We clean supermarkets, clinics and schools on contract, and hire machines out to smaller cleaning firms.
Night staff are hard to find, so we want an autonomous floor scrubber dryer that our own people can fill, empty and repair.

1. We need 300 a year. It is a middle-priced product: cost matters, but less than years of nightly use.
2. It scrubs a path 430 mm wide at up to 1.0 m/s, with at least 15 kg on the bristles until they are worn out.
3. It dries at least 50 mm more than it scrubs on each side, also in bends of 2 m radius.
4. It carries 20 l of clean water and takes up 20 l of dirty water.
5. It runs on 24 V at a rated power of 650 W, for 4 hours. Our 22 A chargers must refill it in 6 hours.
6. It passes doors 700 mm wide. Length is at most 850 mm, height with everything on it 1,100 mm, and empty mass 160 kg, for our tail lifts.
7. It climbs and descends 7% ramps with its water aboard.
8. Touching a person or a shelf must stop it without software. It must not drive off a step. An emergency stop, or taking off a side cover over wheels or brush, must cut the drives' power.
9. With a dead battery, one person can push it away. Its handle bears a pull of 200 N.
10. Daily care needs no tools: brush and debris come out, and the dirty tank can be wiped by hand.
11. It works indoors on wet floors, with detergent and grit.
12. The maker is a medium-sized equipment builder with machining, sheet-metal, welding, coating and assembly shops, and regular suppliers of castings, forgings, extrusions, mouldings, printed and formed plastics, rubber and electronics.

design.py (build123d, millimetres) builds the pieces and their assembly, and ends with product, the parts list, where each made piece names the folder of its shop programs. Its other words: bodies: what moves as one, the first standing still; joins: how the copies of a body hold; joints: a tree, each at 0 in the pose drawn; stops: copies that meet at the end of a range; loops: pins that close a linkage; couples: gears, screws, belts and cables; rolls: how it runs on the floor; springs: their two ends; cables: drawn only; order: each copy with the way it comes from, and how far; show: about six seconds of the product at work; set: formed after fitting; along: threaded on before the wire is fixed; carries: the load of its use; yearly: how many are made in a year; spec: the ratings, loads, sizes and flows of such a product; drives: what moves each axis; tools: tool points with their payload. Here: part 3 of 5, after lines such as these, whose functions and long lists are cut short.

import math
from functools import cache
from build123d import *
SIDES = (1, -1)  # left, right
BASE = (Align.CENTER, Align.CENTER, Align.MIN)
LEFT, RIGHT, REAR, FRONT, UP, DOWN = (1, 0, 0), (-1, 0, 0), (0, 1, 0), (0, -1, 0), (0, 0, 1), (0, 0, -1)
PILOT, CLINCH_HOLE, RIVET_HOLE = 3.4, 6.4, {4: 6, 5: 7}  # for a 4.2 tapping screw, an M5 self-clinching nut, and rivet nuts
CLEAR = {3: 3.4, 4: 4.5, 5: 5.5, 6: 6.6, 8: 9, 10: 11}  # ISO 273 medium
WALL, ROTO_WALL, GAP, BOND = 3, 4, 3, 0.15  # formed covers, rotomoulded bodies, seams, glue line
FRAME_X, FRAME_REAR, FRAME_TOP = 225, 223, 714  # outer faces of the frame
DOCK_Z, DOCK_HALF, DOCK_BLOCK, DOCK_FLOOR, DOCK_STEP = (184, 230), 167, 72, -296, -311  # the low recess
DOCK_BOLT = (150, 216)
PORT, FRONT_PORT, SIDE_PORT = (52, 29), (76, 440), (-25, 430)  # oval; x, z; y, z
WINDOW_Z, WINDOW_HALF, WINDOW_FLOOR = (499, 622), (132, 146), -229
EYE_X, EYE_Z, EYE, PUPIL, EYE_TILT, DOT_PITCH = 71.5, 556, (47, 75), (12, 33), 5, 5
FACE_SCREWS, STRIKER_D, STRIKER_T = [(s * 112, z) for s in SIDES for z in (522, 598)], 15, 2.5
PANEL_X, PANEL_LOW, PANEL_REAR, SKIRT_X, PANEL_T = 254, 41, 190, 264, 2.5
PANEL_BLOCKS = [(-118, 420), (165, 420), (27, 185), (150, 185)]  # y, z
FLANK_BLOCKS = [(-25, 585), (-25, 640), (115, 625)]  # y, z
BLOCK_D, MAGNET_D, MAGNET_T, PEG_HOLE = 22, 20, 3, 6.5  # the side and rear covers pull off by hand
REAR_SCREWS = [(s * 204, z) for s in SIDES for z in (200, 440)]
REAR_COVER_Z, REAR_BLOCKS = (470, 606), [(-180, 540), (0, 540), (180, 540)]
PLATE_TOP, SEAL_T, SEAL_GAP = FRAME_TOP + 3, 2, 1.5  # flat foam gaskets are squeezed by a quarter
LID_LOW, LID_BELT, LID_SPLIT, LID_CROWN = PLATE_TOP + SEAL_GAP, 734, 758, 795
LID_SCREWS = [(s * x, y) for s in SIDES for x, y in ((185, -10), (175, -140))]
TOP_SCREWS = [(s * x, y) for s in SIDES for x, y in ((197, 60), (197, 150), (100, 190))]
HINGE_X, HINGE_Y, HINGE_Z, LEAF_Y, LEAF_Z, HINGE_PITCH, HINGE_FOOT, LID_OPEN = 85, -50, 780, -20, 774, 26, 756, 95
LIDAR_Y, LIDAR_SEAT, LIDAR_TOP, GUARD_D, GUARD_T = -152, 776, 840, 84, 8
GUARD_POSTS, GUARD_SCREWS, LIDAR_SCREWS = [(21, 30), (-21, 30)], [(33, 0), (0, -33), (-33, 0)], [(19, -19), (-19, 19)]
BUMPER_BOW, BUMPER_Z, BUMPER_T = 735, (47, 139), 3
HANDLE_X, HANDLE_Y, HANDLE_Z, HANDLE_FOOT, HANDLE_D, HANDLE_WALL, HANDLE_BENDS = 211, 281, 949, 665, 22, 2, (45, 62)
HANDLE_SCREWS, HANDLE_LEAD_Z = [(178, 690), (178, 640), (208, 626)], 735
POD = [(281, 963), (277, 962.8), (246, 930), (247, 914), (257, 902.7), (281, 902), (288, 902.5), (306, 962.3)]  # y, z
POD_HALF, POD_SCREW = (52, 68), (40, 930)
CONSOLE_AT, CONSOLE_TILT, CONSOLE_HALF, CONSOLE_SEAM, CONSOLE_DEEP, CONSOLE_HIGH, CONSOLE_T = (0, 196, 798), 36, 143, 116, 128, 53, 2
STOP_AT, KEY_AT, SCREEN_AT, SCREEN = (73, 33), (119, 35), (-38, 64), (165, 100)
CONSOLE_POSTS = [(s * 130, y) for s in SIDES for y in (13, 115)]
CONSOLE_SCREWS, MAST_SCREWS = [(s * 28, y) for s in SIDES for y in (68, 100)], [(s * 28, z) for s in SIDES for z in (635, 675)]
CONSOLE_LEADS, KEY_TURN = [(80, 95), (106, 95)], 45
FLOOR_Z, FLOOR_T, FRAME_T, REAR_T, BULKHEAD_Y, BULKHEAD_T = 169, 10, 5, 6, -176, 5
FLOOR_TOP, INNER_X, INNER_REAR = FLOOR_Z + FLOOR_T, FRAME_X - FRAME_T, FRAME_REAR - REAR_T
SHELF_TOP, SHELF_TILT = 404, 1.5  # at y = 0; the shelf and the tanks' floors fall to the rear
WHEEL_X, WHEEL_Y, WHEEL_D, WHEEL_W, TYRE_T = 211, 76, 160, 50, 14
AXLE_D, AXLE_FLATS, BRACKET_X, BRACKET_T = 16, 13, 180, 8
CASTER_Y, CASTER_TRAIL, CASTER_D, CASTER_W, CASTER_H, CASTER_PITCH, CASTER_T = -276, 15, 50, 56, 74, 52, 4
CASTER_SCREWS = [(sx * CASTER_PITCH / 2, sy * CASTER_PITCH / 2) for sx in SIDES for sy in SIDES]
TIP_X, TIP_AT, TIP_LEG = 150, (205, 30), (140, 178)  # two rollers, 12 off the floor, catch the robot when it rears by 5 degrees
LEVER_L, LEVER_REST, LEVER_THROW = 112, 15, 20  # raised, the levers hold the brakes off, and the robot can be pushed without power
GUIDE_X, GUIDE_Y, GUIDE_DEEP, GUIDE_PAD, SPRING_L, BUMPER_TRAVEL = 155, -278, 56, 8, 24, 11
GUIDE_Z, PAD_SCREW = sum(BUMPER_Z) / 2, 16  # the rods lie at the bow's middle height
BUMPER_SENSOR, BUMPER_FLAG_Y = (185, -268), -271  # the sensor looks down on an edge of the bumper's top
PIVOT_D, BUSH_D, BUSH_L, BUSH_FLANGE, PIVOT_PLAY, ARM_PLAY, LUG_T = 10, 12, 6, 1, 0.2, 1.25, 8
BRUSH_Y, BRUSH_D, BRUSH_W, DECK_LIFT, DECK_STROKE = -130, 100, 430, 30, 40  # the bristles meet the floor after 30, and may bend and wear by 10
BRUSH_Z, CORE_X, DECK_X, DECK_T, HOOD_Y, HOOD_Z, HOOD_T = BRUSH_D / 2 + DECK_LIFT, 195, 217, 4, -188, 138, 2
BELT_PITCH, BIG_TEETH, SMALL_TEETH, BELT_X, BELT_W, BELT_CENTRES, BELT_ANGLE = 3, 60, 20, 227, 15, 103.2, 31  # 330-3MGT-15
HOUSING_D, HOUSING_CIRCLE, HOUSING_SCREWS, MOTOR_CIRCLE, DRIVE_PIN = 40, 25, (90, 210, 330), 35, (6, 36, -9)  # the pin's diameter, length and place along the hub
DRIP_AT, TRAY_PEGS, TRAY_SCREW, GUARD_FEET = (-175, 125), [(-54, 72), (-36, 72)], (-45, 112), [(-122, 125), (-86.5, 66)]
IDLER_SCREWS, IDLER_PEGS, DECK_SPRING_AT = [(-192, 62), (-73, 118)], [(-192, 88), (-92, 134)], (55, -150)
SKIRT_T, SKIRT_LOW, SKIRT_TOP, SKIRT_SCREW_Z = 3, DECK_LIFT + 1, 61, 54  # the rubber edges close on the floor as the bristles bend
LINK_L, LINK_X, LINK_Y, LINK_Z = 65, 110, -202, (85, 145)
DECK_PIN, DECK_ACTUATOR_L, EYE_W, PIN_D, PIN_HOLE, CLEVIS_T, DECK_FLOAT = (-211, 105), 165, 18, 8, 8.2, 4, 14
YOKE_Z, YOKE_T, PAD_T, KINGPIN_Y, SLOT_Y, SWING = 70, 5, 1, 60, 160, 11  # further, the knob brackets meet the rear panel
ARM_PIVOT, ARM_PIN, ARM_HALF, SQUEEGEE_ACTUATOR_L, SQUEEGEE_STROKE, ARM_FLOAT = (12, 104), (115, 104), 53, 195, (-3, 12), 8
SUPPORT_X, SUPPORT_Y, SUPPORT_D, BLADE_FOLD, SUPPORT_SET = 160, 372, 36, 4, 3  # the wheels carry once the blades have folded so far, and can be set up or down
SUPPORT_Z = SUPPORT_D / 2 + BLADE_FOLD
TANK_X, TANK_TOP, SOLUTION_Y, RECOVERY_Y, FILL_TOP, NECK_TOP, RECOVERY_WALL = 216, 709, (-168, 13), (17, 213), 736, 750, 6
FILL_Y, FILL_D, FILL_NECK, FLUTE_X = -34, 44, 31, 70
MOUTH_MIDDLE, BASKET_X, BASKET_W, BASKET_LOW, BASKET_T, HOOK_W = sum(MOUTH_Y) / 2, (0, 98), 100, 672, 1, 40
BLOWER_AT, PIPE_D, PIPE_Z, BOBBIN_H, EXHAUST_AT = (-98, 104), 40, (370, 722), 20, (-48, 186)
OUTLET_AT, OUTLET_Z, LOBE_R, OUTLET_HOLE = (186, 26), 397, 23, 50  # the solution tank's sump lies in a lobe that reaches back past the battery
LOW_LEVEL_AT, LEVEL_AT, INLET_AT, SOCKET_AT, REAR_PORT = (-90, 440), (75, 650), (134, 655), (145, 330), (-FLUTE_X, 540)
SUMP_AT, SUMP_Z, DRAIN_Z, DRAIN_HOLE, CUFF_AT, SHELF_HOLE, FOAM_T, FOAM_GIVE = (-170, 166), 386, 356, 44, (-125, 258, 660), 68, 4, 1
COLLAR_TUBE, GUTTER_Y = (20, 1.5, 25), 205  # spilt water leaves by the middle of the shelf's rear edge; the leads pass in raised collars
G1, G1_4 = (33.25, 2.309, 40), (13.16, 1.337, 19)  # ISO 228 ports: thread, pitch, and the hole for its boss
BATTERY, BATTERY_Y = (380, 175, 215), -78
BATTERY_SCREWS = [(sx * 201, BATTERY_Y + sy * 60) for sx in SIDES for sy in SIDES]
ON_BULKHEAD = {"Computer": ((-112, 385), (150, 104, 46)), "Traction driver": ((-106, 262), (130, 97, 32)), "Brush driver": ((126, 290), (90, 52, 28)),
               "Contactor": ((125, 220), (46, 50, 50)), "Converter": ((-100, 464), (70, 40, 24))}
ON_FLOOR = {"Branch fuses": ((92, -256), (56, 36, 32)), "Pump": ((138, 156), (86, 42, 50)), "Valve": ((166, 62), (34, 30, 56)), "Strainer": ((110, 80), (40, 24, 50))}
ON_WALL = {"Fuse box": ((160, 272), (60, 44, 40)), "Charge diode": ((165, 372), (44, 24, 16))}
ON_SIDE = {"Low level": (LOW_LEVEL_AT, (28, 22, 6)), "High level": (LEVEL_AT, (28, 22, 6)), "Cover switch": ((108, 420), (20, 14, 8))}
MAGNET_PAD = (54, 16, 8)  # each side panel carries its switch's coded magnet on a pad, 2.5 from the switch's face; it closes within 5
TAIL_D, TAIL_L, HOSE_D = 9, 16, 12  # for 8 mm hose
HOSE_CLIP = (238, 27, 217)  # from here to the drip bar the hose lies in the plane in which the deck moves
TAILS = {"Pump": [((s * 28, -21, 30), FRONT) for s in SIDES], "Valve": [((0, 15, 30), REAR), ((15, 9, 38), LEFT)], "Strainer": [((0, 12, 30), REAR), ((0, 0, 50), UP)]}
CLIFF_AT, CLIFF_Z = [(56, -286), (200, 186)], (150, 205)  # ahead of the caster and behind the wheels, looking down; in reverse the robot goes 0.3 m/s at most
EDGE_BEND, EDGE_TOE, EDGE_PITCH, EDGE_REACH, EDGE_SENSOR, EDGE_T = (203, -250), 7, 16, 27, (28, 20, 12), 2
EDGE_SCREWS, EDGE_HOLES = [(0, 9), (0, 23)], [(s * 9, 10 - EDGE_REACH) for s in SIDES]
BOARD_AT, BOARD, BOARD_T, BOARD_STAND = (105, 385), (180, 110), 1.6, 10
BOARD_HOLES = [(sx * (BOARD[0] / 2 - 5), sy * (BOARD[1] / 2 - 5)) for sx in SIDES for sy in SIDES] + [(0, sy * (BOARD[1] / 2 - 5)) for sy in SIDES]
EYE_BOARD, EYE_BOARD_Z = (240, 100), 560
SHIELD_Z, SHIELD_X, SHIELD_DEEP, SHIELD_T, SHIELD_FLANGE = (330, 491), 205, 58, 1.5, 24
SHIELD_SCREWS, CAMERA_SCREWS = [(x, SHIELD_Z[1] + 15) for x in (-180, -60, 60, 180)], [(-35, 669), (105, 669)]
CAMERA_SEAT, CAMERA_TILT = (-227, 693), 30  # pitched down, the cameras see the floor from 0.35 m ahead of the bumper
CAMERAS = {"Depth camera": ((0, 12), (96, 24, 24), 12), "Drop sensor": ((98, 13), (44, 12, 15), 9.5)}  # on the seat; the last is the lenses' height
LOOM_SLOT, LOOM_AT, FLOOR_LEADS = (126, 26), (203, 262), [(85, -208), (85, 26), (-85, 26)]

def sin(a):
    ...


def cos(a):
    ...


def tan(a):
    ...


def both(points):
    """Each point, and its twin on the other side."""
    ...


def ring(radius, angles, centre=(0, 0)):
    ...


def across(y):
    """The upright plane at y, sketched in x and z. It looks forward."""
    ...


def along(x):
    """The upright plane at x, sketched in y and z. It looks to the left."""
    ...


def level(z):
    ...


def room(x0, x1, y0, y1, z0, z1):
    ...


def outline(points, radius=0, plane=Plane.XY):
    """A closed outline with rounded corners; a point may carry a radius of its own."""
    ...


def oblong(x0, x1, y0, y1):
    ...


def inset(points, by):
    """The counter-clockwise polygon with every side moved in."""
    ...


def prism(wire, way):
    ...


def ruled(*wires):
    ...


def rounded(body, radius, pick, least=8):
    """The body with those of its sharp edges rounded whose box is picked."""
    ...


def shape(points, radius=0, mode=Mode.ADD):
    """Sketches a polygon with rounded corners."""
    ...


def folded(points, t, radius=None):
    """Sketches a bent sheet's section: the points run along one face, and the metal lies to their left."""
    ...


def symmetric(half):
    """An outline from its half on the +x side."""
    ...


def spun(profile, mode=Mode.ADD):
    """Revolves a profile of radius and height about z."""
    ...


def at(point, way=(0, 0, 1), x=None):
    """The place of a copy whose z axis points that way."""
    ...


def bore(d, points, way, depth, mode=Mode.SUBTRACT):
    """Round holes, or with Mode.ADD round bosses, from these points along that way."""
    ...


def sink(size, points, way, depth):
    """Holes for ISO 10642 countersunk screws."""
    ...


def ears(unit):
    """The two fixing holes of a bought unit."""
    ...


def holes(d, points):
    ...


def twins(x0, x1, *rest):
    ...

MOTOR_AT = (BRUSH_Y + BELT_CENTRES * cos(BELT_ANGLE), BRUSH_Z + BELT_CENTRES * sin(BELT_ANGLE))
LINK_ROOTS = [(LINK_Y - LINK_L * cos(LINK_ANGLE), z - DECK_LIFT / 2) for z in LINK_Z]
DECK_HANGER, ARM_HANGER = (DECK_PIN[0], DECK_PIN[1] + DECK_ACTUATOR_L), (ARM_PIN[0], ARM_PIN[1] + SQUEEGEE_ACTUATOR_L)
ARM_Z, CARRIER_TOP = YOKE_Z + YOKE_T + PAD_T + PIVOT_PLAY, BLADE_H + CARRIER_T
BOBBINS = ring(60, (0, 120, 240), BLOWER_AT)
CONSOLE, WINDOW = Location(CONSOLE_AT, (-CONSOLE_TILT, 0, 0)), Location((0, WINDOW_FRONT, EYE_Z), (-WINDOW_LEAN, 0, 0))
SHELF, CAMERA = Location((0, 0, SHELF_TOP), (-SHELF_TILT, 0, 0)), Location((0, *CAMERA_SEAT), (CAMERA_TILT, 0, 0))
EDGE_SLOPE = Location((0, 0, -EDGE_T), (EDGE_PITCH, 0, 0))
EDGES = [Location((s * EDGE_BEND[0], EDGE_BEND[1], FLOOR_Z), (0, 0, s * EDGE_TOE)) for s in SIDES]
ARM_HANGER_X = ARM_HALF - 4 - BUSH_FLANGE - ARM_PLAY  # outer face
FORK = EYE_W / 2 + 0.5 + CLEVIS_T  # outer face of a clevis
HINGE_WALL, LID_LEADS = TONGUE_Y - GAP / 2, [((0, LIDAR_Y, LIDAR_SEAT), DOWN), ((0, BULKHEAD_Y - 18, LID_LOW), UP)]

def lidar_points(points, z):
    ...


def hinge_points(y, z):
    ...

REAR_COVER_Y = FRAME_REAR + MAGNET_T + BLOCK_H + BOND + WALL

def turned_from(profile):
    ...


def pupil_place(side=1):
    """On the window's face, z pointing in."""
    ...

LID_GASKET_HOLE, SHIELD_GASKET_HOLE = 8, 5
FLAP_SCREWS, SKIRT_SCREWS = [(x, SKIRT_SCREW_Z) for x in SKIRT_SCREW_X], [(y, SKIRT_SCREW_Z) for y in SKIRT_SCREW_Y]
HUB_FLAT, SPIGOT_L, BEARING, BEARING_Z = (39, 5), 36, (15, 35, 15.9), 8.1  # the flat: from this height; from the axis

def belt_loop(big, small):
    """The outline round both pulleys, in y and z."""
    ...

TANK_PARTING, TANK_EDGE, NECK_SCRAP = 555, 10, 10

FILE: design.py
def make_guard_cap():
    with BuildPart() as p:
        Cylinder(GUARD_D / 2, GUARD_T, align=BASE)
        sink(3, [(x, y, GUARD_T) for x, y in GUARD_POSTS], DOWN, GUARD_T)
    return p.part


def pillar(d, length, size, depth):
    with BuildPart() as p:
        Cylinder(d / 2, length, align=BASE)
        bore(size, [(0, 0, 0)], UP, depth)
        if size == 3:
            bore(size, [(0, 0, length)], DOWN, depth)
    return p.part


GUARD_PILLAR, CONSOLE_PILLAR = (8, LIDAR_TOP - LIDAR_SEAT - 2 * GUARD_T), (10, CONSOLE_HIGH - CONSOLE_T - 3)


def make_guard_post():
    return pillar(*GUARD_PILLAR, 3, 11)


def make_console_pillar():
    return pillar(*CONSOLE_PILLAR, 4, 12)


def make_console_top():
    t, half = CONSOLE_T, CONSOLE_HALF - CONSOLE_T
    with BuildPart() as p:
        with BuildSketch(along(-CONSOLE_SEAM + 0.3)):
            folded([(CONSOLE_DEEP, 0), (CONSOLE_DEEP, CONSOLE_HIGH), (0, CONSOLE_HIGH), (0, 0)], t)
        extrude(amount=2 * CONSOLE_SEAM - 0.6)
        with BuildSketch(level(CONSOLE_HIGH - t)):
            shape(symmetric([(CONSOLE_SEAM + 2, 6), (CONSOLE_SEAM + 2, t), (half, t, 10), (half, CONSOLE_DEEP - t, 10), (CONSOLE_SEAM + 2, CONSOLE_DEEP - t), (CONSOLE_SEAM + 2, CONSOLE_DEEP - 6)]))
        extrude(amount=t)
        with BuildSketch(level(CONSOLE_HIGH - t)):
            with Locations(STOP_AT, KEY_AT):
                Circle(22.3 / 2)  # IEC 60947-5-1
            with Locations(SCREEN_AT):
                RectangleRounded(SCREEN[0] - 12, SCREEN[1] - 12, 2)
        extrude(amount=t, mode=Mode.SUBTRACT)
    return p.part


def make_console_side():
    with BuildPart() as p:
        with BuildSketch():
            folded([(CONSOLE_SEAM, 0), (CONSOLE_HALF, 0), (CONSOLE_HALF, CONSOLE_DEEP), (CONSOLE_SEAM, CONSOLE_DEEP)], CONSOLE_T, 10)
        extrude(amount=CONSOLE_HIGH)
    return p.part


def make_console_back():
    with BuildPart() as p:
        with BuildSketch():
            shape(inset(oblong(-CONSOLE_HALF, CONSOLE_HALF, 0, CONSOLE_DEEP), CONSOLE_T + 0.5), 10)
            holes(CLEAR[4], CONSOLE_POSTS)
            holes(CLEAR[5], CONSOLE_SCREWS)
            holes(18, CONSOLE_LEADS)
        extrude(amount=3)
    return p.part


def on_console(x, y, z=0):
    return tuple((CONSOLE * Pos(x, y, z)).position)


CONSOLE_UP, MAST_T = (0, sin(CONSOLE_TILT), cos(CONSOLE_TILT)), 5


def make_console_plate():
    """Stiffens the console's back over the mast; its two ears show under the front edge."""
    with BuildPart() as p:
        with BuildSketch(level(-MAST_T)):
            shape(symmetric([(45, 114), (45, 50), (50, 40), (50, 12), (30, 12), (30, 26)]), 3)
            holes(CLEAR[5], CONSOLE_SCREWS)
        extrude(amount=MAST_T)
    return p.part

def make_console_mast():
    knee = on_console(0, (FRAME_REAR - CONSOLE_AT[1] + MAST_T * sin(CONSOLE_TILT)) / cos(CONSOLE_TILT), -MAST_T)
    with BuildPart() as p:
        with BuildSketch(along(-45)):
            folded([on_console(0, 114, -MAST_T)[1:], knee[1:], (FRAME_REAR, 620)], MAST_T)
        extrude(amount=90)
        bore(CLEAR[6], [(x, FRAME_REAR, z) for x, z in MAST_SCREWS], REAR, MAST_T)
        bore(5, [on_console(x, y, -2 * MAST_T) for x, y in CONSOLE_SCREWS], CONSOLE_UP, MAST_T)
    return p.part


FOOT_T = 6
HANDLE_START = (HANDLE_X, FRAME_REAR + FOOT_T, HANDLE_FOOT)


def make_handle():
    low, high = HANDLE_BENDS
    x, y, z = HANDLE_START
    bend = lambda a, b, c, r: Edge.make_three_point_arc(*[Vector(b) + (Vector(a) * u + Vector(c) * v) * r for u, v in ((1, 0), (1 - cos(45), 1 - cos(45)), (0, 1))])
    arcs = [bend(FRONT, (x, HANDLE_Y, z), UP, low), bend(DOWN, (x, HANDLE_Y, HANDLE_Z), RIGHT, high), bend(LEFT, (-x, HANDLE_Y, HANDLE_Z), DOWN, high), bend(UP, (-x, HANDLE_Y, z), FRONT, low)]
    ends = [(x, y, z), *[a @ t for a in arcs for t in (0, 1)], (-x, y, z)]
    path = Wire(arcs + [Edge.make_line(a, b) for a, b in zip(ends[::2], ends[1::2])])
    with BuildPart() as p:
        with BuildSketch(Plane(HANDLE_START, z_dir=REAR)):
            Circle(HANDLE_D / 2)
            Circle(HANDLE_D / 2 - HANDLE_WALL, mode=Mode.SUBTRACT)
        sweep(path=path)
        bore(8, [(POD_SCREW[0], HANDLE_Y, HANDLE_Z)], REAR, 12)  # the pod's peg
        bore(8, [(0, HANDLE_Y, HANDLE_Z)], DOWN, 12)  # the pod's lead
        bore(8, [(-HANDLE_X, HANDLE_Y, HANDLE_LEAD_Z)], LEFT, 12)  # the lead comes out, and is then given its plug
    return p.part


def make_handle_foot():
    with BuildPart() as p:
        with BuildSketch(across(FRAME_REAR + FOOT_T)):
            shape([(165, 628), (195, 613), (FRAME_X - 1, 613), (FRAME_X - 1, 690), (195, 703), (165, 703)], 6)
            holes(CLEAR[6], HANDLE_SCREWS)
            holes(14, [(HANDLE_X, HANDLE_FOOT)])
        extrude(amount=FOOT_T)
    return p.part


POD_BUTTONS = [((s * 61, 265, 937), (s, 0, 0)) for s in SIDES] + [((0, 266, 902), DOWN)]
POD_SWITCH, POD_BACK = (0, 296.5, 924), (0, cos(17), -sin(17))
POD_WALL, POD_GAP, POD_SEAT, POD_CORNER = 2, 0.3, 2.8, 1.2
POD_POSTS = both([(POD_SCREW[0], HANDLE_Y, POD_SCREW[1])])


def cones(d, points, way, start, end, draft):
    """Drafted bosses or pins that widen along the way."""
    return [Solid.make_cone(d / 2, d / 2 + (end - start) * tan(draft), end - start, Plane(Vector(p) + Vector(way) * start, z_dir=way)) for p in points]


def pod_body(way, wall=0):
    """The pod on one side of the handle's middle: way is FRONT or REAR. Less its wall it is the hollow, whose corners are round."""
    ends = inset(symmetric([(POD_HALF[0] - 1, 898), (POD_HALF[1] + 1, 967)]), wall)
    drafted = ruled(*[outline(inset(ends, y * tan(1.5)), plane=across(HANDLE_Y + way[1] * y)) for y in (-5, 45)])
    body = drafted & prism(outline(inset(POD, wall), plane=along(-80)), (160, 0, 0))
    body &= room(-90, 90, *sorted(HANDLE_Y + way[1] * y for y in (POD_GAP, 60)), 890, 980)
    return rounded(body, POD_CORNER, lambda box: abs(box.center().Y - HANDLE_Y) > 2 * POD_GAP) if wall else body


def pod_tube():
    return Solid.make_cylinder(HANDLE_D / 2, 200, Plane((-100, HANDLE_Y, HANDLE_Z), z_dir=LEFT))


def pod_wells():
    return cones(8.6, POD_POSTS, REAR, POD_SEAT, 30, 1)


def pod_half(way):
    """One half as it leaves its mould; inside."""
    body, hollow, peg = pod_body(way), pod_body(way, POD_WALL), [(POD_SCREW[0], HANDLE_Y, HANDLE_Z)]
    posts = cones(7.4, POD_POSTS, FRONT, 0, 40, 0.6) if way == FRONT else cones(12, POD_POSTS, REAR, 0, 30, 1)
    root = lambda box: abs(box.center().Y - HANDLE_Y) > 2 * POD_GAP and math.dist((abs(box.center().X), box.center().Z), POD_SCREW) < 8
    with BuildPart() as p:
        add(body)
        add([rounded(hollow.cut(*posts), POD_WALL / 2, root, 20), pod_tube()], mode=Mode.SUBTRACT)
        if way == FRONT:
            add([pin & hollow for pin in cones(3, POD_POSTS, REAR, -34, 0, 0.5)], mode=Mode.SUBTRACT)
        else:
            add([post & body for post in cones(7.6, peg, REAR, 8, 30, 0.6)])
            add(pod_wells() + [pin & hollow for pin in cones(4, peg, FRONT, -25, 0, 0.6)], mode=Mode.SUBTRACT)
            bore(CLEAR[4], POD_POSTS, REAR, POD_SEAT)
    return p.part


def make_pod_front():
    half = pod_half(FRONT)
    with BuildPart() as p:
        add(half)
        for point, out in POD_BUTTONS:
            bore(7, [Vector(point) + Vector(out) * 2], -Vector(out), 7)
    return p.part


def make_pod_rear():
    half = pod_half(REAR)
    with BuildPart() as p:
        add(half)
        bore(16, [POD_SWITCH], -Vector(POD_BACK), 6)
    return p.part


# ---------------------------------------------------------------- Boards and their brackets
def make_controller_board():
    with BuildPart() as p:
        with BuildSketch():
            RectangleRounded(*BOARD, 3)
            holes(3.2, BOARD_HOLES)
        extrude(amount=BOARD_T)
    return p.part


EYE_HOLES = [(x, z - EYE_BOARD_Z) for x, z in FACE_SCREWS]


def make_eye_board():
    with BuildPart() as p:
        with BuildSketch():
            RectangleRounded(*EYE_BOARD, 3)
            holes(4.3, EYE_HOLES)
            holes(8, [(0, EYE_Z - EYE_BOARD_Z)])
        extrude(amount=BOARD_T)
    return p.part


SHIELD_Y = BULKHEAD_Y - SEAL_GAP
SHIELD_GASKET = [(*p, 2) for p in oblong(-SHIELD_X, SHIELD_X, SHIELD_Z[1] + 4, SHIELD_Z[1] + SHIELD_FLANGE)]


def make_splash_shield():
    """A hood with two end walls over computer, converter and controller board. It is open only below, where the leads come up in drip loops."""
    (low, roof), front, t = SHIELD_Z, BULKHEAD_Y - SHIELD_DEEP, SHIELD_T
    with BuildPart() as p:
        with BuildSketch(along(-SHIELD_X)):
            folded([(front, low), (front, roof - 4), (SHIELD_Y, roof), (SHIELD_Y, roof + SHIELD_FLANGE)], t)
        extrude(amount=2 * SHIELD_X)
        with BuildSketch(across(front + 1)):
            for box in twins(SHIELD_X - 2 * t - 1, SHIELD_X, low, roof - 8):
                shape(oblong(*box))
        extrude(amount=t + 1, mode=Mode.SUBTRACT)
        with BuildSketch(level(low)):
            folded([(SHIELD_X - 0.5 - t, SHIELD_Y), (SHIELD_X - 0.5 - t, front), (t + 0.5 - SHIELD_X, front), (t + 0.5 - SHIELD_X, SHIELD_Y)], t)
        extrude(amount=roof - 9.5 - low)
        bore(CLEAR[4], [(x, SHIELD_Y, z) for x, z in SHIELD_SCREWS], FRONT, t)
    return p.part


def make_shield_gasket():
    with BuildPart() as p:
        with BuildSketch():
            shape(SHIELD_GASKET)
            holes(SHIELD_GASKET_HOLE, SHIELD_SCREWS)
        extrude(amount=SEAL_T)
    return p.part


def on_seat(x, y, z=0):
    return tuple((CAMERA * Pos(x, y, z)).position)


CAMERA_UP, CAMERA_HOLE = (0, -sin(CAMERA_TILT), cos(CAMERA_TILT)), (16, 14)
CAMERA_POINTS = [on_seat(x + s * CAMERA_HOLE[0], CAMERA_HOLE[1], -2) for (x, y), size, lens in CAMERAS.values() for s in SIDES]


def make_camera_bracket():
    with BuildPart() as p:
        with BuildSketch(along(-52)):
            folded([(BULKHEAD_Y, 657), (BULKHEAD_Y, 682), on_seat(0, 30)[1:], on_seat(0, 6)[1:]], 2)
        extrude(amount=176)
        bore(CLEAR[4], [(x, BULKHEAD_Y, z) for x, z in CAMERA_SCREWS], FRONT, 2)
        bore(CLEAR[3], CAMERA_POINTS, CAMERA_UP, 2)
    return p.part


# ---------------------------------------------------------------- Standard parts
HEADS = {"ISO4762": {3: (5.5, 3), 4: (7, 4), 5: (8.5, 5), 6: (10, 6), 8: (13, 8)}, "ISO7380": {3: (5.7, 1.65), 4: (7.6, 2.2), 5: (9.5, 2.75), 6: (10.5, 3.3), 8: (14, 4.4)},
         "ISO10642": {3: (6.7, 1.86), 4: (9, 2.48), 5: (11.2, 3.1)}, "ISO4017": {6: (10, 4), 8: (13, 5.3)}, "TAPPING": {4.2: (8, 3.5)}}
ROUNDS = {"MAGNET": oblong(0, 5, 0, MAGNET_T), "ISO2338": [(0, 0), (2, 0), (2.5, 0.5), (2.5, 11.5), (2, 12), (0, 12)], "CLINCH": [(2.5, -0.9), (3.2, -0.9), (3.2, 0), (4.35, 0), (4.35, 2), (2.5, 2)]}
WASHERS = {"ISO7089 M4": (2.15, 4.5, 0, 0.8), "ISO7089 M6": (3.2, 6, 0, 1.6), "ISO7089 M8": (4.2, 8, 0, 1.6)}
NUTS = {"ISO4032 M8": (8, 13, 6.8), "ISO7040 M6": (6, 10, 5.2), "ISO4035 M16x1.5": (16, 24, 8), "ISO4035 M8x1": (8, 13, 4), "ring nut M22x1": (22, 25, 4), "ring nut M18x1": (18, 22, 3)}


def hexagon(flats, z, height, mode=Mode.ADD):
    add(prism(outline(ring(flats / 2 / cos(30), range(0, 360, 60)), plane=level(z)), (0, 0, height)), mode=mode)


def steps(*rounds, mode=Mode.ADD):
    """Rounds on the z axis: diameter, from, to."""
    for d, low, high in rounds:
        bore(d, [(0, 0, low)], UP, high - low, mode)


def block(x0, x1, y0, y1, z0, z1, radius=0, mode=Mode.ADD):
    add(prism(outline(oblong(x0, x1, y0, y1), radius, level(z0)), (0, 0, z1 - z0)), mode=mode)


@cache
def make_standard(name):
    """A screw, stud, pin, nut or magnet, by its standard's name."""
    kind, size = name.split(" ", 1)
    with BuildPart() as p:
        if name in WASHERS:
            spun(oblong(*WASHERS[name]))
            return p.part
        if kind in ROUNDS:
            spun(ROUNDS[kind])
            return p.part
        if name in NUTS:
            d, flats, height = NUTS[name]
            hexagon(flats, 0, height)
            if kind == "ISO7040":
                spun([(3, height), (4.7, height), (4, 7), (3, 7)])
            steps((d, 0, height), mode=Mode.SUBTRACT)
            return p.part
        d, length = [float(v) for v in size.lstrip("M").split("x")]
        r, (head, high) = d / 2, HEADS.get(kind, {}).get(d, (d, 0))
        tip = [(0, -length), (0.4, -length), (r, 0.8 * d - length)] if kind == "TAPPING" else [(0, -length), (0.8 * r, -length), (r, 0.2 * r - length)]
        if kind == "ISO10642":
            spun(tip + [(r, -high), (head / 2, 0), (0, 0)])
        elif kind in ("ROD", "ISO4026", "ISO4017"):
            spun(tip + [(r, 0), (0, 0)])
        else:
            crown = [(head / 2, 0.9 * high), (0.45 * head, high)] if kind == "ISO4762" else [(head / 2, 0.2 * high), (0.38 * head, 0.7 * high), (0.22 * head, high)]
            spun(tip + [(r, 0), (head / 2, 0), *crown, (0, high)])
        if kind == "ISO4017":
            hexagon(head, 0, high)
        elif kind != "ROD":
            hexagon({"ISO4762": 0.8, "ISO4026": 0.5, "TAPPING": 0.6}.get(kind, 0.62) * d, 0 if kind in ("ISO10642", "ISO4026") else high, -0.55 * (high or d), Mode.SUBTRACT)
    return p.part


def stack(*rounds, hole=0):
    """A round part from its steps, with a bore right through."""
    with BuildPart() as p:
        steps(*rounds)
        if hole:
            steps((hole, -300, 300), mode=Mode.SUBTRACT)
    return p.part


def make_standoff(size, length):
    with BuildPart() as p:
        hexagon(size + 2.5, 0, length)
        steps((size, -5, 0))
        steps((size, length - 8, length), mode=Mode.SUBTRACT)
    return p.part


RIVET_L = 11


def make_rivet_nut(size):
    """Flush with the wall's face, and drawn as set: its bulge lies behind the wall."""
    return stack((RIVET_HOLE[size], -RIVET_L, 0), (RIVET_HOLE[size] + 3.5, -ROTO_WALL - 1.5, -ROTO_WALL), hole=size)


def make_drive_pin():
    r, half = DRIVE_PIN[0] / 2 + 0.006, DRIVE_PIN[1] / 2  # ISO 2338 m6
    return turned_from([(0, -half), (r - 0.6, -half), (r, 1.2 - half), (r, half - 1.2), (r - 0.6, half), (0, half)])


def make_bush():
    return stack((BUSH_D + 6, -BUSH_FLANGE, 0), (BUSH_D + 0.08, 0, BUSH_L), hole=PIVOT_D + 0.04)


def make_clevis_pin():
    return stack((14, -FORK - 3, -FORK), (PIN_D - 0.05, -FORK, FORK + 0.1), (6, FORK + 0.1, FORK + 0.85), (PIN_D - 0.05, FORK + 0.85, FORK + 3))


def make_clip():
    with BuildPart() as p:
        add(stack((12, 0, 0.7), hole=6))
        block(0, 7, -2.6, 2.6, 0, 1, mode=Mode.SUBTRACT)
    return p.part


def make_guide_rod():
    with BuildPart() as p:
        steps((16, 0, 7), (9.97, -SPRING_L - GUIDE_DEEP, 0), (8, -SPRING_L - GUIDE_DEEP - 13, 0))
        hexagon(5, 7, -4, Mode.SUBTRACT)
    return p.part


def make_inner_ring():
    return stack((21.4, 0, BEARING[2]), hole=BEARING[0])


def make_outer_ring():
    return stack((BEARING[1], 0, BEARING[2]), hole=21.6)


def make_striker():
    with BuildPart() as p:
        steps((STRIKER_D, 0, STRIKER_T))
        sink(4, [(0, 0, STRIKER_T)], DOWN, STRIKER_T)
    return p.part


def make_star_knob():
    with BuildPart() as p:
        with BuildSketch(level(15)) as star:
            Circle(20)
            holes(12, ring(22.5, range(0, 360, 60)))
            fillet(star.vertices(), 2.5)
        extrude(amount=11)
        fillet(p.edges().group_by(Axis.Z)[-1], 2)
        steps((19, 0, 15))
        steps((8, 0, 21), mode=Mode.SUBTRACT)
    return p.part


# ---------------------------------------------------------------- Bought units: running gear and drives, but for the wheels
HUB_GAP, RIM_D = WHEEL_X - WHEEL_W / 2 - BRACKET_X, WHEEL_D - 2 * TYRE_T


def make_wheel_stator():
    with BuildPart() as p:
        with BuildSketch(level(-BRACKET_T - 11)):
            Circle(AXLE_D / 2)
            Rectangle(AXLE_FLATS, AXLE_D, mode=Mode.INTERSECT)
        extrude(amount=BRACKET_T + 11)
        steps((25, 0, HUB_GAP + WHEEL_W - 8), (108, HUB_GAP + 12, HUB_GAP + WHEEL_W - 14))
    return p.part


def make_wheel_rotor():
    face = HUB_GAP + WHEEL_W
    with BuildPart() as p:
        steps((RIM_D, HUB_GAP, face))
        steps((25.1, 0, face - 7.9), (109, HUB_GAP + 11.9, face - 13.9), mode=Mode.SUBTRACT)
        spun([(20, face), (22, face - 4), (50, face - 4), (53, face)], Mode.SUBTRACT)
        bore(7, [(x, y, face - 4) for x, y in ring(44, range(0, 360, 60))], UP, 3, Mode.ADD)
    return p.part


def make_brake_lever():
    with BuildPart() as p:
        with BuildSketch(level(1.5)):
            Circle(22)
            shape(oblong(0, LEVER_L - 10, -7, 7))
            with Locations((LEVER_L - 10, 0)):
                Circle(10)
            Circle(12.55, mode=Mode.SUBTRACT)
        extrude(amount=3)
    return p.part


def make_tyre():
    with BuildPart() as p:
        spun([(RIM_D / 2, HUB_GAP), (WHEEL_D / 2, HUB_GAP, 3), (WHEEL_D / 2, HUB_GAP + WHEEL_W, 3), (RIM_D / 2, HUB_GAP + WHEEL_W)])
    return p.part


CASTER_PLATE = CASTER_H - 7


def make_caster_plate():
    with BuildPart() as p:
        block(-38, 38, -38, 38, CASTER_H - CASTER_T, CASTER_H, 8)
        steps((44, CASTER_PLATE - 9, CASTER_H))
        steps((20.1, 0, CASTER_PLATE), (32, CASTER_PLATE - 5.1, CASTER_PLATE + 0.1), mode=Mode.SUBTRACT)
        bore(CLEAR[8], [(x, y, CASTER_H) for x, y in CASTER_SCREWS], DOWN, CASTER_T)
    return p.part


def make_caster_fork():
    axle = CASTER_D / 2
    with BuildPart() as p:
        steps((44, CASTER_D + 2, CASTER_PLATE - 9.1), (20, CASTER_D + 2, CASTER_PLATE), (31, CASTER_PLATE - 5, CASTER_PLATE))
        with BuildSketch(along(-4)):
            shape([(-CASTER_TRAIL - 13, axle - 13, 11), (-CASTER_TRAIL + 10, axle - 13, 9), (20, CASTER_D + 2), (-21, CASTER_D + 2)])
            holes(10.1, [(-CASTER_TRAIL, axle)])
        extrude(amount=8)
    return p.part


def make_caster_wheels():
    r, half = CASTER_D / 2, CASTER_W / 2
    with BuildPart() as p:
        spun([(0, half - 2), (4.5, half - 2), (4.5, half - 6), (7.5, half - 6), (7.5, half - 1), (10, half - 1), (10, half - 3), (r - 6, half - 3), (r - 5, half), (r, half, 3), (r, 4.2, 2), (5, 4.2), (5, 0), (0, 0)])
        mirror(about=Plane.XY)
    return p.part


def actuator_eye(way):
    with BuildSketch(along(-EYE_W / 2)) as s:
        shape([(-9, -9 * way, 8), (9, -9 * way, 8), (9, 14 * way), (-9, 14 * way)])
        holes(PIN_D + 0.1, [(0, 0)])
    return s.sketch


def make_actuator_case():
    eye = actuator_eye(-1)
    with BuildPart() as p:
        extrude(eye, EYE_W, dir=LEFT)
        block(-20, 57, -20, 20, -38, -14, 19)
        steps((30, -125, -38))
        bore(36, [(37, 0, -38)], DOWN, 50, Mode.ADD)
        steps((EYE_W + 0.1, -125, -42), mode=Mode.SUBTRACT)
    return p.part


def make_actuator_rod():
    eye = actuator_eye(1)
    with BuildPart() as p:
        extrude(eye, EYE_W, dir=LEFT)
        steps((EYE_W, 14, 112))
    return p.part


MOTOR_L, MOTOR_SHAFT, MOTOR_FLAT = 135, 26.5, (4, 3.5)  # the flat: from this height; from the axis


def make_brush_motor():
    with BuildPart() as p:
        block(-30, 30, -30, 30, -MOTOR_L, 0, 4)
        steps((25, 0, 3))
        steps((8.1, -113, 3), (30.2, -103.1, -19.9), mode=Mode.SUBTRACT)
        bore(5, [(x, y, 0) for x, y in ring(MOTOR_CIRCLE, range(45, 360, 90))], DOWN, 11)
    return p.part


def make_brush_motor_shaft():
    with BuildPart() as p:
        steps((8, -112, MOTOR_SHAFT), (30, -103, -20))
        block(MOTOR_FLAT[1], 5, -5, 5, MOTOR_FLAT[0], 30, mode=Mode.SUBTRACT)
    return p.part


def pulley_radius(teeth):
    return teeth * BELT_PITCH / math.pi / 2 - 0.38  # 3MGT pitch line


BIG_W, BIG_BORE, BIG_SCREW_Z, BIG_SCREW_TOP = BELT_W + 2, 12, 12, HUB_FLAT[1] + 8
SMALL_W, SMALL_BORE, SMALL_HUB_D, SMALL_HUB_L, SMALL_FLANGE_T = BELT_W + 1, 8, 23, 6, 1
SMALL_SCREW_Z, SMALL_SCREW_TOP = -SMALL_HUB_L / 2, MOTOR_FLAT[1] + 8


def pulley_teeth(teeth, width):
    r = pulley_radius(teeth)
    with BuildPart() as p:
        with BuildSketch():
            Circle(r)
            holes(1.9, ring(r - 0.3, [360 * k / teeth for k in range(teeth)]))
        extrude(amount=width)
    return p.part


def make_big_pulley():
    """Without a hub: it lies on the shaft's shoulder, and its set screw sits deep under the teeth."""
    with BuildPart() as p:
        add(pulley_teeth(BIG_TEETH, BIG_W))
        steps((BIG_BORE, 0, BIG_W), mode=Mode.SUBTRACT)
        bore(4, [(0, 0, BIG_SCREW_Z)], LEFT, BIG_SCREW_TOP)
        bore(CLEAR[4], [(BIG_SCREW_TOP, 0, BIG_SCREW_Z)], LEFT, pulley_radius(BIG_TEETH))
    return p.part


def make_small_pulley():
    """Its hub faces the motor and guides the belt on that side. It is set flush with the shaft's end, and passes the cheek's slot with the motor."""
    with BuildPart() as p:
        add(pulley_teeth(SMALL_TEETH, SMALL_W))
        steps((SMALL_HUB_D, -SMALL_HUB_L, 0), (SMALL_HUB_D, SMALL_W, SMALL_W + SMALL_FLANGE_T))
        steps((SMALL_BORE, -SMALL_HUB_L, SMALL_W + SMALL_FLANGE_T), mode=Mode.SUBTRACT)
        bore(4, [(0, 0, SMALL_SCREW_Z)], LEFT, SMALL_HUB_D)
    return p.part


def make_belt():
    big, small = pulley_radius(BIG_TEETH), pulley_radius(SMALL_TEETH)
    with BuildPart() as p:
        with BuildSketch(along(BELT_X)):
            add(belt_loop(big + 1.3, small + 1.3))
            add(belt_loop(big, small), mode=Mode.SUBTRACT)
        extrude(amount=BELT_W)
    return p.part


def make_roller_brush():
    with BuildPart() as p:
        with BuildSketch(level(-BRUSH_W / 2)):
            with PolarLocations(0, 8, angular_range=180):
                Rectangle(BRUSH_D, 7)
            Circle(BRUSH_D / 2, mode=Mode.INTERSECT)
            Circle(35)
        extrude(amount=BRUSH_W)
        for s, seat in zip(SIDES, (CORE_X - 0.5, CORE_X + DECK_T - 0.5)):
            bore(62, [(0, 0, s * seat)], (0, 0, s), 30)
            bore(24.1, [(0, 0, s * seat)], (0, 0, -s), SPIGOT_L + 2)
        with BuildSketch(along(-DRIVE_PIN[1] / 2 - 1)):
            shape(symmetric([(3.25, CORE_X + DRIVE_PIN[2] - 4.5), (3.25, CORE_X + DRIVE_PIN[2] + 1), (13, CORE_X)]))  # a flared slot, which turns on to the drive pin
        extrude(amount=DRIVE_PIN[1] + 2, mode=Mode.SUBTRACT)
    return p.part


# ---------------------------------------------------------------- Bought units: water and air
BOSS_DEEP, BOSS_FACE, TAIL_END = -12, 3.3, -40


def make_boss(port, tail=0):
    """A port that is spun into a tank's wall, which lies at z = 0. It stands so little proud that the tank lifts out of the frame."""
    size, pitch, hole = port
    with BuildPart() as p:
        steps((hole, BOSS_DEEP, BOSS_FACE), (hole + 8, 0.3, BOSS_FACE), *([(tail, TAIL_END, 0)] if tail else []))
        steps((size, BOSS_DEEP + 2, BOSS_FACE), (0.78 * size, TAIL_END, 0), mode=Mode.SUBTRACT)
    return p.part


def make_inlet_riser():
    """Leads the dirty water up at the end of the neck, and lets it out into the basket."""
    deep, high, r = MOUTH_MIDDLE + 1 - RECOVERY_Y[1], INLET_AT[1] - PIPE_Z[1], 22
    rise = Edge.make_three_point_arc(*[(r * cos(a) - r, 0, deep + r - r * sin(a)) for a in (0, 45, 90)])
    turn = Edge.make_three_point_arc(*[(high + r - r * sin(a), r - r * cos(a), deep) for a in (0, 45, 90)])
    route = Wire([Edge.make_line((0, 0, TAIL_END + 15), rise @ 0), rise, Edge.make_line(rise @ 1, turn @ 0), turn, Edge.make_line(turn @ 1, (high, r + 10, deep))])
    with BuildPart() as p:
        with BuildSketch(level(TAIL_END + 15)):
            Circle(19)
            Circle(15.5, mode=Mode.SUBTRACT)
        sweep(path=route)
    return p.part


def make_elbow(port, d, stem, leg, collar):
    """A threaded stem along z, from a tank's wall at z = 0, and a hose tail along x."""
    with BuildPart() as p:
        steps((port[0], BOSS_DEEP + 3.5, collar), (d + 3, collar, stem + d / 2 + 1))
        bore(d, [(0, 0, stem)], LEFT, leg, Mode.ADD)
        steps((0.8 * d, BOSS_DEEP, stem + 0.4 * d), mode=Mode.SUBTRACT)
        bore(0.7 * d, [(0, 0, stem)], LEFT, leg)
    return p.part


def make_stop_cock():
    with BuildPart() as p:
        steps((G1_4[0], BOSS_DEEP + 3.5, 12), (15, 12, 27))
        bore(TAIL_D, [(0, 0, 20)], LEFT, 7.5 + TAIL_L, Mode.ADD)
        steps((8, BOSS_DEEP, 24), mode=Mode.SUBTRACT)
        bore(TAIL_D - 3, [(0, 0, 20)], LEFT, 7.5 + TAIL_L)
        block(-4, 4, -16, 16, 27, 33, 2)
    return p.part


def make_drain_cuff():
    """The drain hose's free end, with its plug in."""
    with BuildPart() as p:
        steps((32, -60, -40), (40, -40, 25), (46, 25, 40))
        block(-20, 20, -3, 3, 40, 50, 2)
        steps((27, -60, 20), mode=Mode.SUBTRACT)
    return p.part


CLIP_BASE = 6


def make_cuff_clip():
    reach = CUFF_AT[1] - FRAME_REAR
    with BuildPart() as p:
        with BuildSketch(level(-8)):
            Circle(24)
            shape(oblong(-12, 12, -reach, 0))
            Circle(20, mode=Mode.SUBTRACT)
            shape(symmetric([(17.5, 0), (17.5, 12), (24, 25)]), mode=Mode.SUBTRACT)
        extrude(amount=16)
        bore(CLEAR[6], [(0, 0, 0)], FRONT, reach)
        bore(11.5, [(0, 0, 0)], FRONT, reach - CLIP_BASE)
    return p.part


def make_hose_clip():
    """On the left side frame; the hose snaps in over the screw's head."""
    reach, r = HOSE_CLIP[0] - FRAME_X, HOSE_D / 2
    with BuildPart() as p:
        with BuildSketch(level(-5)):
            Circle(r + 2.5)
            shape(oblong(-r - 1, r + 1, -reach, 0))
            Circle(r, mode=Mode.SUBTRACT)
            shape(symmetric([(r - 1, 0), (r - 1, 4), (r + 2, 9)]), mode=Mode.SUBTRACT)
        extrude(amount=10)
        bore(CLEAR[4], [(0, 0, 0)], FRONT, reach)
        bore(8, [(0, 0, 0)], FRONT, reach - 3)
    return p.part


def make_fill_cap():
    with BuildPart() as p:
        steps((FILL_D + 1, -8, 0), (FILL_D + 8, 0, 5))
        steps((FILL_D - 7, -8, 0), mode=Mode.SUBTRACT)
        block(-21, 21, -4, 4, 5, 16, 3)
        bore(2, [(0, 12, -8)], UP, 13)  # vent
    return p.part


def make_bobbin():
    with BuildPart() as p:
        steps((20, 0, BOBBIN_H), (6, -FLOOR_T, 0))
        steps((6, BOBBIN_H - 9, BOBBIN_H), mode=Mode.SUBTRACT)
    return p.part


BLOWER_Z = FLOOR_TOP + BOBBIN_H


def make_blower():
    inlet, exhaust = PIPE_Z[0] - 2 - BLOWER_Z, Vector(*EXHAUST_AT) - Vector(*BLOWER_AT)
    with BuildPart() as p:
        steps((140, 0, 3), (84, 3, 90), (145, 90, inlet - 14), (PIPE_D, 0, inlet))
        bore(36, [(0, 0, 120)], exhaust, exhaust.length, Mode.ADD)
        bore(40, [exhaust], UP, 142, Mode.ADD)
        steps((PIPE_D - 6, 100, inlet), mode=Mode.SUBTRACT)
        bore(30, [(0, 0, 120)], exhaust, exhaust.length)
        bore(34, [exhaust], UP, 138)
        bore(CLEAR[6], [(x - BLOWER_AT[0], y - BLOWER_AT[1], 0) for x, y in BOBBINS], UP, 3)
    return p.part


def make_pipe_sleeve():
    return stack((PIPE_D + 8, -14, 16), hole=PIPE_D - 1)


def make_grommet(hole, wall, clear):
    return stack((hole + 4, -2, 0), (hole, 0, wall), (hole + 2, wall, wall + 2), hole=clear)


def make_slot_grommet():
    with BuildPart() as p:
        for more, low, high in ((6, -2, 0), (0, 0, BULKHEAD_T), (2, BULKHEAD_T, BULKHEAD_T + 2)):
            with BuildSketch(level(low)):
                SlotOverall(LOOM_SLOT[0] + more, LOOM_SLOT[1] + more)
                SlotOverall(LOOM_SLOT[0] - 3, LOOM_SLOT[1] - 3, mode=Mode.SUBTRACT)
            extrude(amount=high - low)
    return p.part


FLOAT_X, FLOAT_D, FLOAT_REST, FLOAT_RISE = 52, 40, -52, 40  # the ball meets its seat when the tank holds 20 l


def make_float_valve():
    """A return bend on the standpipe. Its seat looks down into the hanging cage."""
    cage, floor = [(FLOAT_X, 0, 0)], FLOAT_D / 2 - FLOAT_REST
    with BuildPart() as p:
        for width, low, high, mode in ((48, 0, 30, Mode.ADD), (42, 4, 27, Mode.SUBTRACT)):
            with BuildSketch(level(low)):
                with Locations((FLOAT_X / 2, 0)):
                    SlotCenterToCenter(FLOAT_X, width)
            extrude(amount=high - low, mode=mode)
        steps((48, -20, 0))
        steps((PIPE_D - 0.08, -20, 0), (PIPE_D - 6, 0, 4), mode=Mode.SUBTRACT)
        bore(48, cage, DOWN, floor + 2, Mode.ADD)
        bore(FLOAT_D + 0.5, cage, DOWN, floor)
        bore(32, cage, UP, 4)
        with BuildSketch(level(-floor)):
            with Locations((FLOAT_X, 0)):
                with PolarLocations(21, 6):
                    Rectangle(9, 15)
        extrude(amount=floor - 3, mode=Mode.SUBTRACT)
    return p.part


def make_float_screen():
    """A mesh sleeve that is pushed up over the cage; the mesh is drawn as a few slots"""
    high = FLOAT_D / 2 - FLOAT_REST + 2
    with BuildPart() as p:
        steps((51, -high - 1.5, 0))
        steps((47.92, -high, 0), mode=Mode.SUBTRACT)
        with BuildSketch(level(4 - high)):
            with PolarLocations(25, 36):
                Rectangle(4, 2.5)
        extrude(amount=high - 9, mode=Mode.SUBTRACT)
    return p.part


def make_float_ball():
    with BuildPart() as p:
        Sphere(FLOAT_D / 2)
    return p.part


# ---------------------------------------------------------------- Bought units: electrics
def make_battery():
    x, y, z = BATTERY[0] / 2, BATTERY[1] / 2, BATTERY[2]
    with BuildPart() as p:
        block(-x, x, -y, y, 0, z, 6)
        block(-x - 21, x + 21, -y + 15, y - 15, 0, 3, 5)
        block(x, x + 16, 10, 58, 130, 166, 2)  # SB50 socket
        bore(CLEAR[8], [(x, y - BATTERY_Y, 0) for x, y in BATTERY_SCREWS], UP, 3)
    return p.part


def make_unit(name):
    """A boxed unit with two fixing ears; its terminals aren't drawn"""
    w, h, d = {**ON_BULKHEAD, **ON_FLOOR, **ON_WALL, **ON_SIDE}[name][1]
    with BuildPart() as p:
        block(-w / 2 - 13, w / 2 + 13, -6, 6, 0, 3, 4)
        block(-w / 2, w / 2, -h / 2, h / 2, 0, d, 4)
        bore(CLEAR[4], [(x, y, 0) for x, y in ears(((0, 0), (w, h, d)))], UP, 3)
        for point, way in TAILS.get(name, ()):
            bore(TAIL_D, [point], way, TAIL_L, Mode.ADD)
            bore(TAIL_D - 3, [point], way, TAIL_L)
        if name.endswith("level"):
            block(-12, 12, -10, 10, -FRAME_T - 2, 0, 3)  # its face reaches through the frame to the tank
        if name in ("Computer", "Traction driver", "Brush driver", "Converter"):
            with BuildSketch(level(d)):
                with GridLocations(9, 0, int(w // 9) - 1, 1):
                    Rectangle(5, h)
            extrude(amount=-8, mode=Mode.SUBTRACT)
    return p.part


def make_camera(name):
    (x, y), (w, h, d), lens = CAMERAS[name]
    with BuildPart() as p:
        block(-w / 2, w / 2, -h / 2, h / 2, 0, d, 3)
        bore(3, [(s * CAMERA_HOLE[0], CAMERA_HOLE[1] - y, 0) for s in SIDES], UP, 6)
        bore(8, [(k * w / 3.5, -h / 2, lens) for k in (-1, 0, 1)], REAR, 1)
    return p.part


def make_edge_sensor():
    w, deep, high = EDGE_SENSOR
    with BuildPart() as p:
        block(-w / 2, w / 2, -EDGE_REACH, deep - EDGE_REACH, -high, 0, 2)
        bore(3, [(x, y, 0) for x, y in EDGE_HOLES], DOWN, 6)
        bore(7, both([(5, -EDGE_REACH, -high / 2)]), REAR, 0.5)
    return p.part


def make_sonar():
    with BuildPart() as p:
        with BuildSketch(level(-18)):
            SlotOverall(PORT[0] - 5.4, PORT[1] - 5.4)
        extrude(amount=14)
        with BuildSketch(level(-4)):
            SlotOverall(PORT[0] - 8.2, PORT[1] - 8.2)
        extrude(amount=1.5)
        bore(15, both([(11, 0, -2.5)]), DOWN, 1)
    return p.part


def make_lidar():
    with BuildPart() as p:
        block(-25, 25, -25, 25, 0, 9, 4)
        spun([(0, 9), (23.5, 9), (23.5, 24, 1), (21, 24), (21, 37, 3), (0, 37)])
        bore(3, [(x, y, 0) for x, y in LIDAR_SCREWS], UP, 7)
    return p.part

def make_socket():
    with BuildPart() as p:
        block(-22, 22, -26, 26, 0, 3, 3)
        block(-18.5, 18.5, -9.5, 9.5, -30, 14, 2)
        bore(CLEAR[4], [(0, s * 20, 0) for s in SIDES], UP, 3)
        bore(12, both([(8, 0, 14)]), DOWN, 18)
        block(-20, 20, -11, 11, 14.3, 17, 3)  # the sprung cap, shut
        bore(5, [(-12, -9, 14.5)], LEFT, 24, Mode.ADD)
    return p.part


def make_screen():
    x, y = SCREEN[0] / 2, SCREEN[1] / 2
    with BuildPart() as p:
        block(-x, x, -y, y, 0, 2.5, 3)
        block(6.3 - x, x - 6.3, 6.3 - y, y - 6.3, -28, 0, 2)
        block(9 - x, x - 9, 8 - y, y - 8, 2, 2.5, mode=Mode.SUBTRACT)
    return p.part


def make_stop_body():
    return stack((22, -38, 0), (30, 0, 18), (36, 18, 26))


def make_stop_cap():
    with BuildPart() as p:
        spun([(0, 26), (19, 26), (19, 35, 3), (0, 37)])
        bore(4, [(x, y, 26) for x, y in ring(20, range(0, 360, 20))], UP, 11)
    return p.part


def make_key_switch():
    return stack((22, -34, 0), (27, 0, 8), (23, 8, 20))


def make_key():
    with BuildPart() as p:
        with BuildSketch(along(-1)):
            shape(symmetric([(4, 20), (4, 24), (10, 27, 3), (10, 42, 6)]))
            holes(5, [(0, 36)])
        extrude(amount=2)
    return p.part


def make_fixed_leaf():
    """Hinge axis along x."""
    wall, foot = HINGE_WALL - HINGE_Y, HINGE_FOOT - HINGE_Z
    with BuildPart() as p:
        with BuildSketch(along(-20)):
            shape([(wall, foot - 7), (wall + 2, foot - 7), (wall + 2, foot + 7), (3, foot + 7), (3, foot + 10), (wall, foot + 10)])
        extrude(amount=40)
        block(-8, 8, -2, 3, foot + 8, 0)
        bore(11, [(-8, 0, 0)], LEFT, 16, Mode.ADD)
        bore(6, [(-20, 0, 0)], LEFT, 40, Mode.ADD)
        bore(CLEAR[4], both([(HINGE_PITCH / 2, wall, foot)]), REAR, 2)
    return p.part


def make_moving_leaf():
    y, z = LEAF_Y - HINGE_Y, LEAF_Z - HINGE_Z
    with BuildPart() as p:
        block(-20, 20, 8, y + 8, z - 2, z)
        with BuildSketch(along(-20)):
            Circle(5.5)
            shape([(0, 0), (0, -3), (8, z - 2), (12, z)])
            Circle(3.01, mode=Mode.SUBTRACT)
        extrude(amount=40)
        block(-8.1, 8.1, -9, 9, -9, 9, mode=Mode.SUBTRACT)
        bore(CLEAR[4], both([(HINGE_PITCH / 2, y, z)]), DOWN, 2)
    return p.part

# ---------------------------------------------------------------- Where the copies stand
def sideways(x, y, z, turn=REAR):
    """Left and right, z pointing outward."""
    return [at((s * x, y, z), (s, 0, 0), Vector(turn) * s) for s in SIDES]


def pair(x, t, y=0, z=0):
    """Left and right for a plate that is drawn from x = 0, with its inner face at x."""
    return [Pos(x, y, z), Pos(-x - t, y, z)]


def facing(points, y, way):
    return [at((x, y, z), way, LEFT) for x, z in points]


def standing(points, z, way=UP):
    return [at((x, y, z), way, LEFT) for x, y in points]


def flanking(points, x):
    return [place for y, z in points for place in sideways(x, y, z)]


def turned_round(y, x=0):
    return Pos(x, y) * Rot(0, 0, 180) * Pos(-x, -y)


def beyond(places, z, flip=False):
    return [place * Pos(0, 0, z) * Rot(180 * flip, 0, 0) for place in places]


LINK_EYES = [p for root, z in zip(LINK_ROOTS, LINK_Z) for p in (root, (LINK_Y, z))]
ARM_PIVOTS = sideways(ARM_HANGER_X, *ARM_PIVOT)
PIVOTS = flanking(LINK_EYES, LINK_X) + sideways(TIP_X + LUG_T, *TIP_AT) + standing([(0, KINGPIN_Y), (0, SLOT_Y)], ARM_Z, DOWN) + sideways(SUPPORT_X + 4, SUPPORT_Y, SUPPORT_Z)
BUSHES = beyond(PIVOTS[:8], BUSH_FLANGE) + beyond(ARM_PIVOTS, ARM_PLAY + BUSH_FLANGE) + beyond(PIVOTS[10:12], PIVOT_PLAY + BUSH_L, True)
PINS = [at((0, *p), RIGHT, DOWN) for p in (DECK_HANGER, DECK_PIN, ARM_HANGER, ARM_PIN)]
WHEELS = sideways(BRACKET_X, WHEEL_Y, WHEEL_D / 2)
HUBS, HOUSINGS = [[sideways(x + k * DECK_T, BRUSH_Y, BRUSH_Z)[k] for k in (0, 1)] for x in (CORE_X, DECK_X + DECK_T)]  # the idler plate lies outside its cheek
PULLEYS, MOTOR = [at((BELT_X + (BELT_W - w) / 2, *p), LEFT, REAR) for w, p in ((BIG_W, (BRUSH_Y, BRUSH_Z)), (SMALL_W, MOTOR_AT))], at((DECK_X, *MOTOR_AT), LEFT, REAR)
DRIP = at((0, *DRIP_AT), LEFT, (0, 1, -1))
RODS = facing(both([(GUIDE_X, GUIDE_Z)]), GUIDE_Y - SPRING_L, REAR)
PORT_TURN, PORT_FACE = 5, -310.6
PORTS = [at((s * (FRONT_PORT[0] + 0.2), PORT_FACE, FRONT_PORT[1]), (s * sin(PORT_TURN), -cos(PORT_TURN), 0), (cos(PORT_TURN), s * sin(PORT_TURN), 0)) for s in SIDES]
PORTS += sideways(PANEL_X + 0.5, *SIDE_PORT) + facing([REAR_PORT], REAR_COVER_Y + 0.5, REAR)
COVER_SEATS, PANEL_SEATS = flanking(FLANK_BLOCKS, FRAME_X) + facing(REAR_BLOCKS, FRAME_REAR, REAR), flanking(PANEL_BLOCKS, FRAME_X)
LID_INSERTS, GUARD_INSERTS = standing(LID_SCREWS + TOP_SCREWS, LID_LOW, DOWN), [Pos(p) for p in lidar_points(GUARD_SCREWS, LIDAR_SEAT)]
HINGE_INSERTS = [at(p, REAR) for p in hinge_points(HINGE_WALL, HINGE_FOOT)]
BOARD_POSTS, FACE_POSTS = facing([(BOARD_AT[0] + x, BOARD_AT[1] + z) for x, z in BOARD_HOLES], BULKHEAD_Y, FRONT), facing(FACE_SCREWS, BULKHEAD_Y, FRONT)
FACE_STAND = BULKHEAD_Y - WINDOW_FLOOR - WALL
GUARD, STOP, KEY = Pos(0, LIDAR_Y, LIDAR_SEAT), *[CONSOLE * Pos(*p, CONSOLE_HIGH) for p in (STOP_AT, KEY_AT)]
REAR_SEATS, DOCK_SEATS = facing(REAR_SCREWS, FRAME_REAR + WALL, REAR), facing(both([DOCK_BOLT]), DOCK_FLOOR, FRONT)
tank_wall = lambda z: abs(z - TANK_PARTING) * tan(0.6)
OUTLET = at((*OUTLET_AT, OUTLET_Z), DOWN, REAR)
MAGNET_PADS = beyond(sideways(PANEL_X - PANEL_T - BOND, *ON_SIDE["Cover switch"][0]), 0, True)
SKIRT_SEATS = [at((s * (DECK_X + k * DECK_T + SKIRT_T), y, z), (s, 0, 0)) for k, s in enumerate(SIDES, 1) for y, z in SKIRT_SCREWS]
GUIDE_PADS = [place for y, way in ((GUIDE_Y + GUIDE_PAD, FRONT), (GUIDE_Y + GUIDE_DEEP - GUIDE_PAD, REAR)) for place in facing(both([(GUIDE_X, GUIDE_Z)]), y, way)]
INLET, DRAIN = at((INLET_AT[0], RECOVERY_Y[1] - tank_wall(INLET_AT[1]), INLET_AT[1]), REAR, DOWN), at((*SUMP_AT, SUMP_Z), DOWN, REAR)
FLOAT_AT, SHELF_UP = (BLOWER_AT[0] + FLOAT_X, BLOWER_AT[1], PIPE_Z[1] + FLOAT_REST), (0, sin(SHELF_TILT), cos(SHELF_TILT))
BUMPER_SENSOR_Z = (BUMPER_Z[1] + 2, BUMPER_Z[1] + 62)
POD_LEADS = [((HANDLE_D / 2 - HANDLE_X, HANDLE_Y, HANDLE_LEAD_Z), RIGHT), ((0, HANDLE_Y, HANDLE_Z - HANDLE_D / 2), UP)]
side_ears = lambda name: flanking(ears(ON_SIDE[name]), FRAME_X + 3)

PLACES = {
    "Side frame": [Pos(), Pos(-FRAME_X - INNER_X, 0)], "Link hanger": pair(LINK_X - LUG_T, LUG_T), "Arm hanger": pair(ARM_HANGER_X - LUG_T, LUG_T), "Tip leg": pair(TIP_X, LUG_T),
    "Shelf collar": [SHELF * Pos(s * FLUTE_X, GUTTER_Y) for s in SIDES] + [SHELF * at((0, GUTTER_Y, -FRAME_T), DOWN)],
    **{name: pair(FORK - CLEVIS_T, CLEVIS_T) for name in ("Front clevis", "Rear clevis", "Deck clevis", "Arm clevis")},
    "Shell tab": [Location((s * DOCK_BOLT[0], DOCK_FLOOR + WALL + BOND, FLOOR_TOP), (0, 0, 90)) for s in SIDES],
    "Wheel bracket": [Pos(0, WHEEL_Y), Pos(0, WHEEL_Y) * Rot(0, 0, 180)], "Wheel stator": WHEELS, "Wheel rotor": WHEELS, "Tyre": WHEELS,
    "Brake lever": [wheel * Rot(0, 0, a) for wheel, a in zip(WHEELS, (LEVER_REST, 180 - LEVER_REST))],
    "Bumper lug": [Location((s * GUIDE_X, GUIDE_Y - SPRING_L - LUG_T * (s < 0), GUIDE_Z), (0, 0, -90 * s)) for s in SIDES], "Guide pad": GUIDE_PADS,
    "Edge bracket": EDGES, "Edge sensor": [edge * EDGE_SLOPE for edge in EDGES],
    "Side skirt": [Pos(DECK_X + DECK_T, 0), Pos(-DECK_X - 2 * DECK_T - SKIRT_T, 0)], "Cover pilot": [Pos(), turned_round(MOUTH_MIDDLE)],
    "Magnet pad": MAGNET_PADS, "Switch actuator": beyond(MAGNET_PADS, MAGNET_PAD[2]), "Pupil": [WINDOW * pupil_place(s) for s in SIDES],
    "Bumper guide": [Pos(s * GUIDE_X, GUIDE_Y + GUIDE_DEEP / 2, GUIDE_Z) for s in SIDES], "Bumper stop": RODS, "Bumper spring": RODS, "Guide rod": beyond(RODS, SPRING_L + GUIDE_DEEP),
    "Bumper sensor": standing(both([BUMPER_SENSOR]), BUMPER_SENSOR_Z[0]), "Cliff sensor": standing(both(CLIFF_AT), CLIFF_Z[0]),
    "Floor seat": standing(both([DECK_SPRING_AT]), FLOOR_Z, DOWN), **{name: standing(both([DECK_SPRING_AT]), HOOD_Z) for name in ("Hood seat", "Deck spring")},
    "Deck lug": pair(LINK_X - LUG_T, LUG_T), "Brush hub": HUBS, "Inner ring": beyond(HUBS, BEARING_Z), "Outer ring": beyond(HUBS, BEARING_Z), "Bearing housing": HOUSINGS,
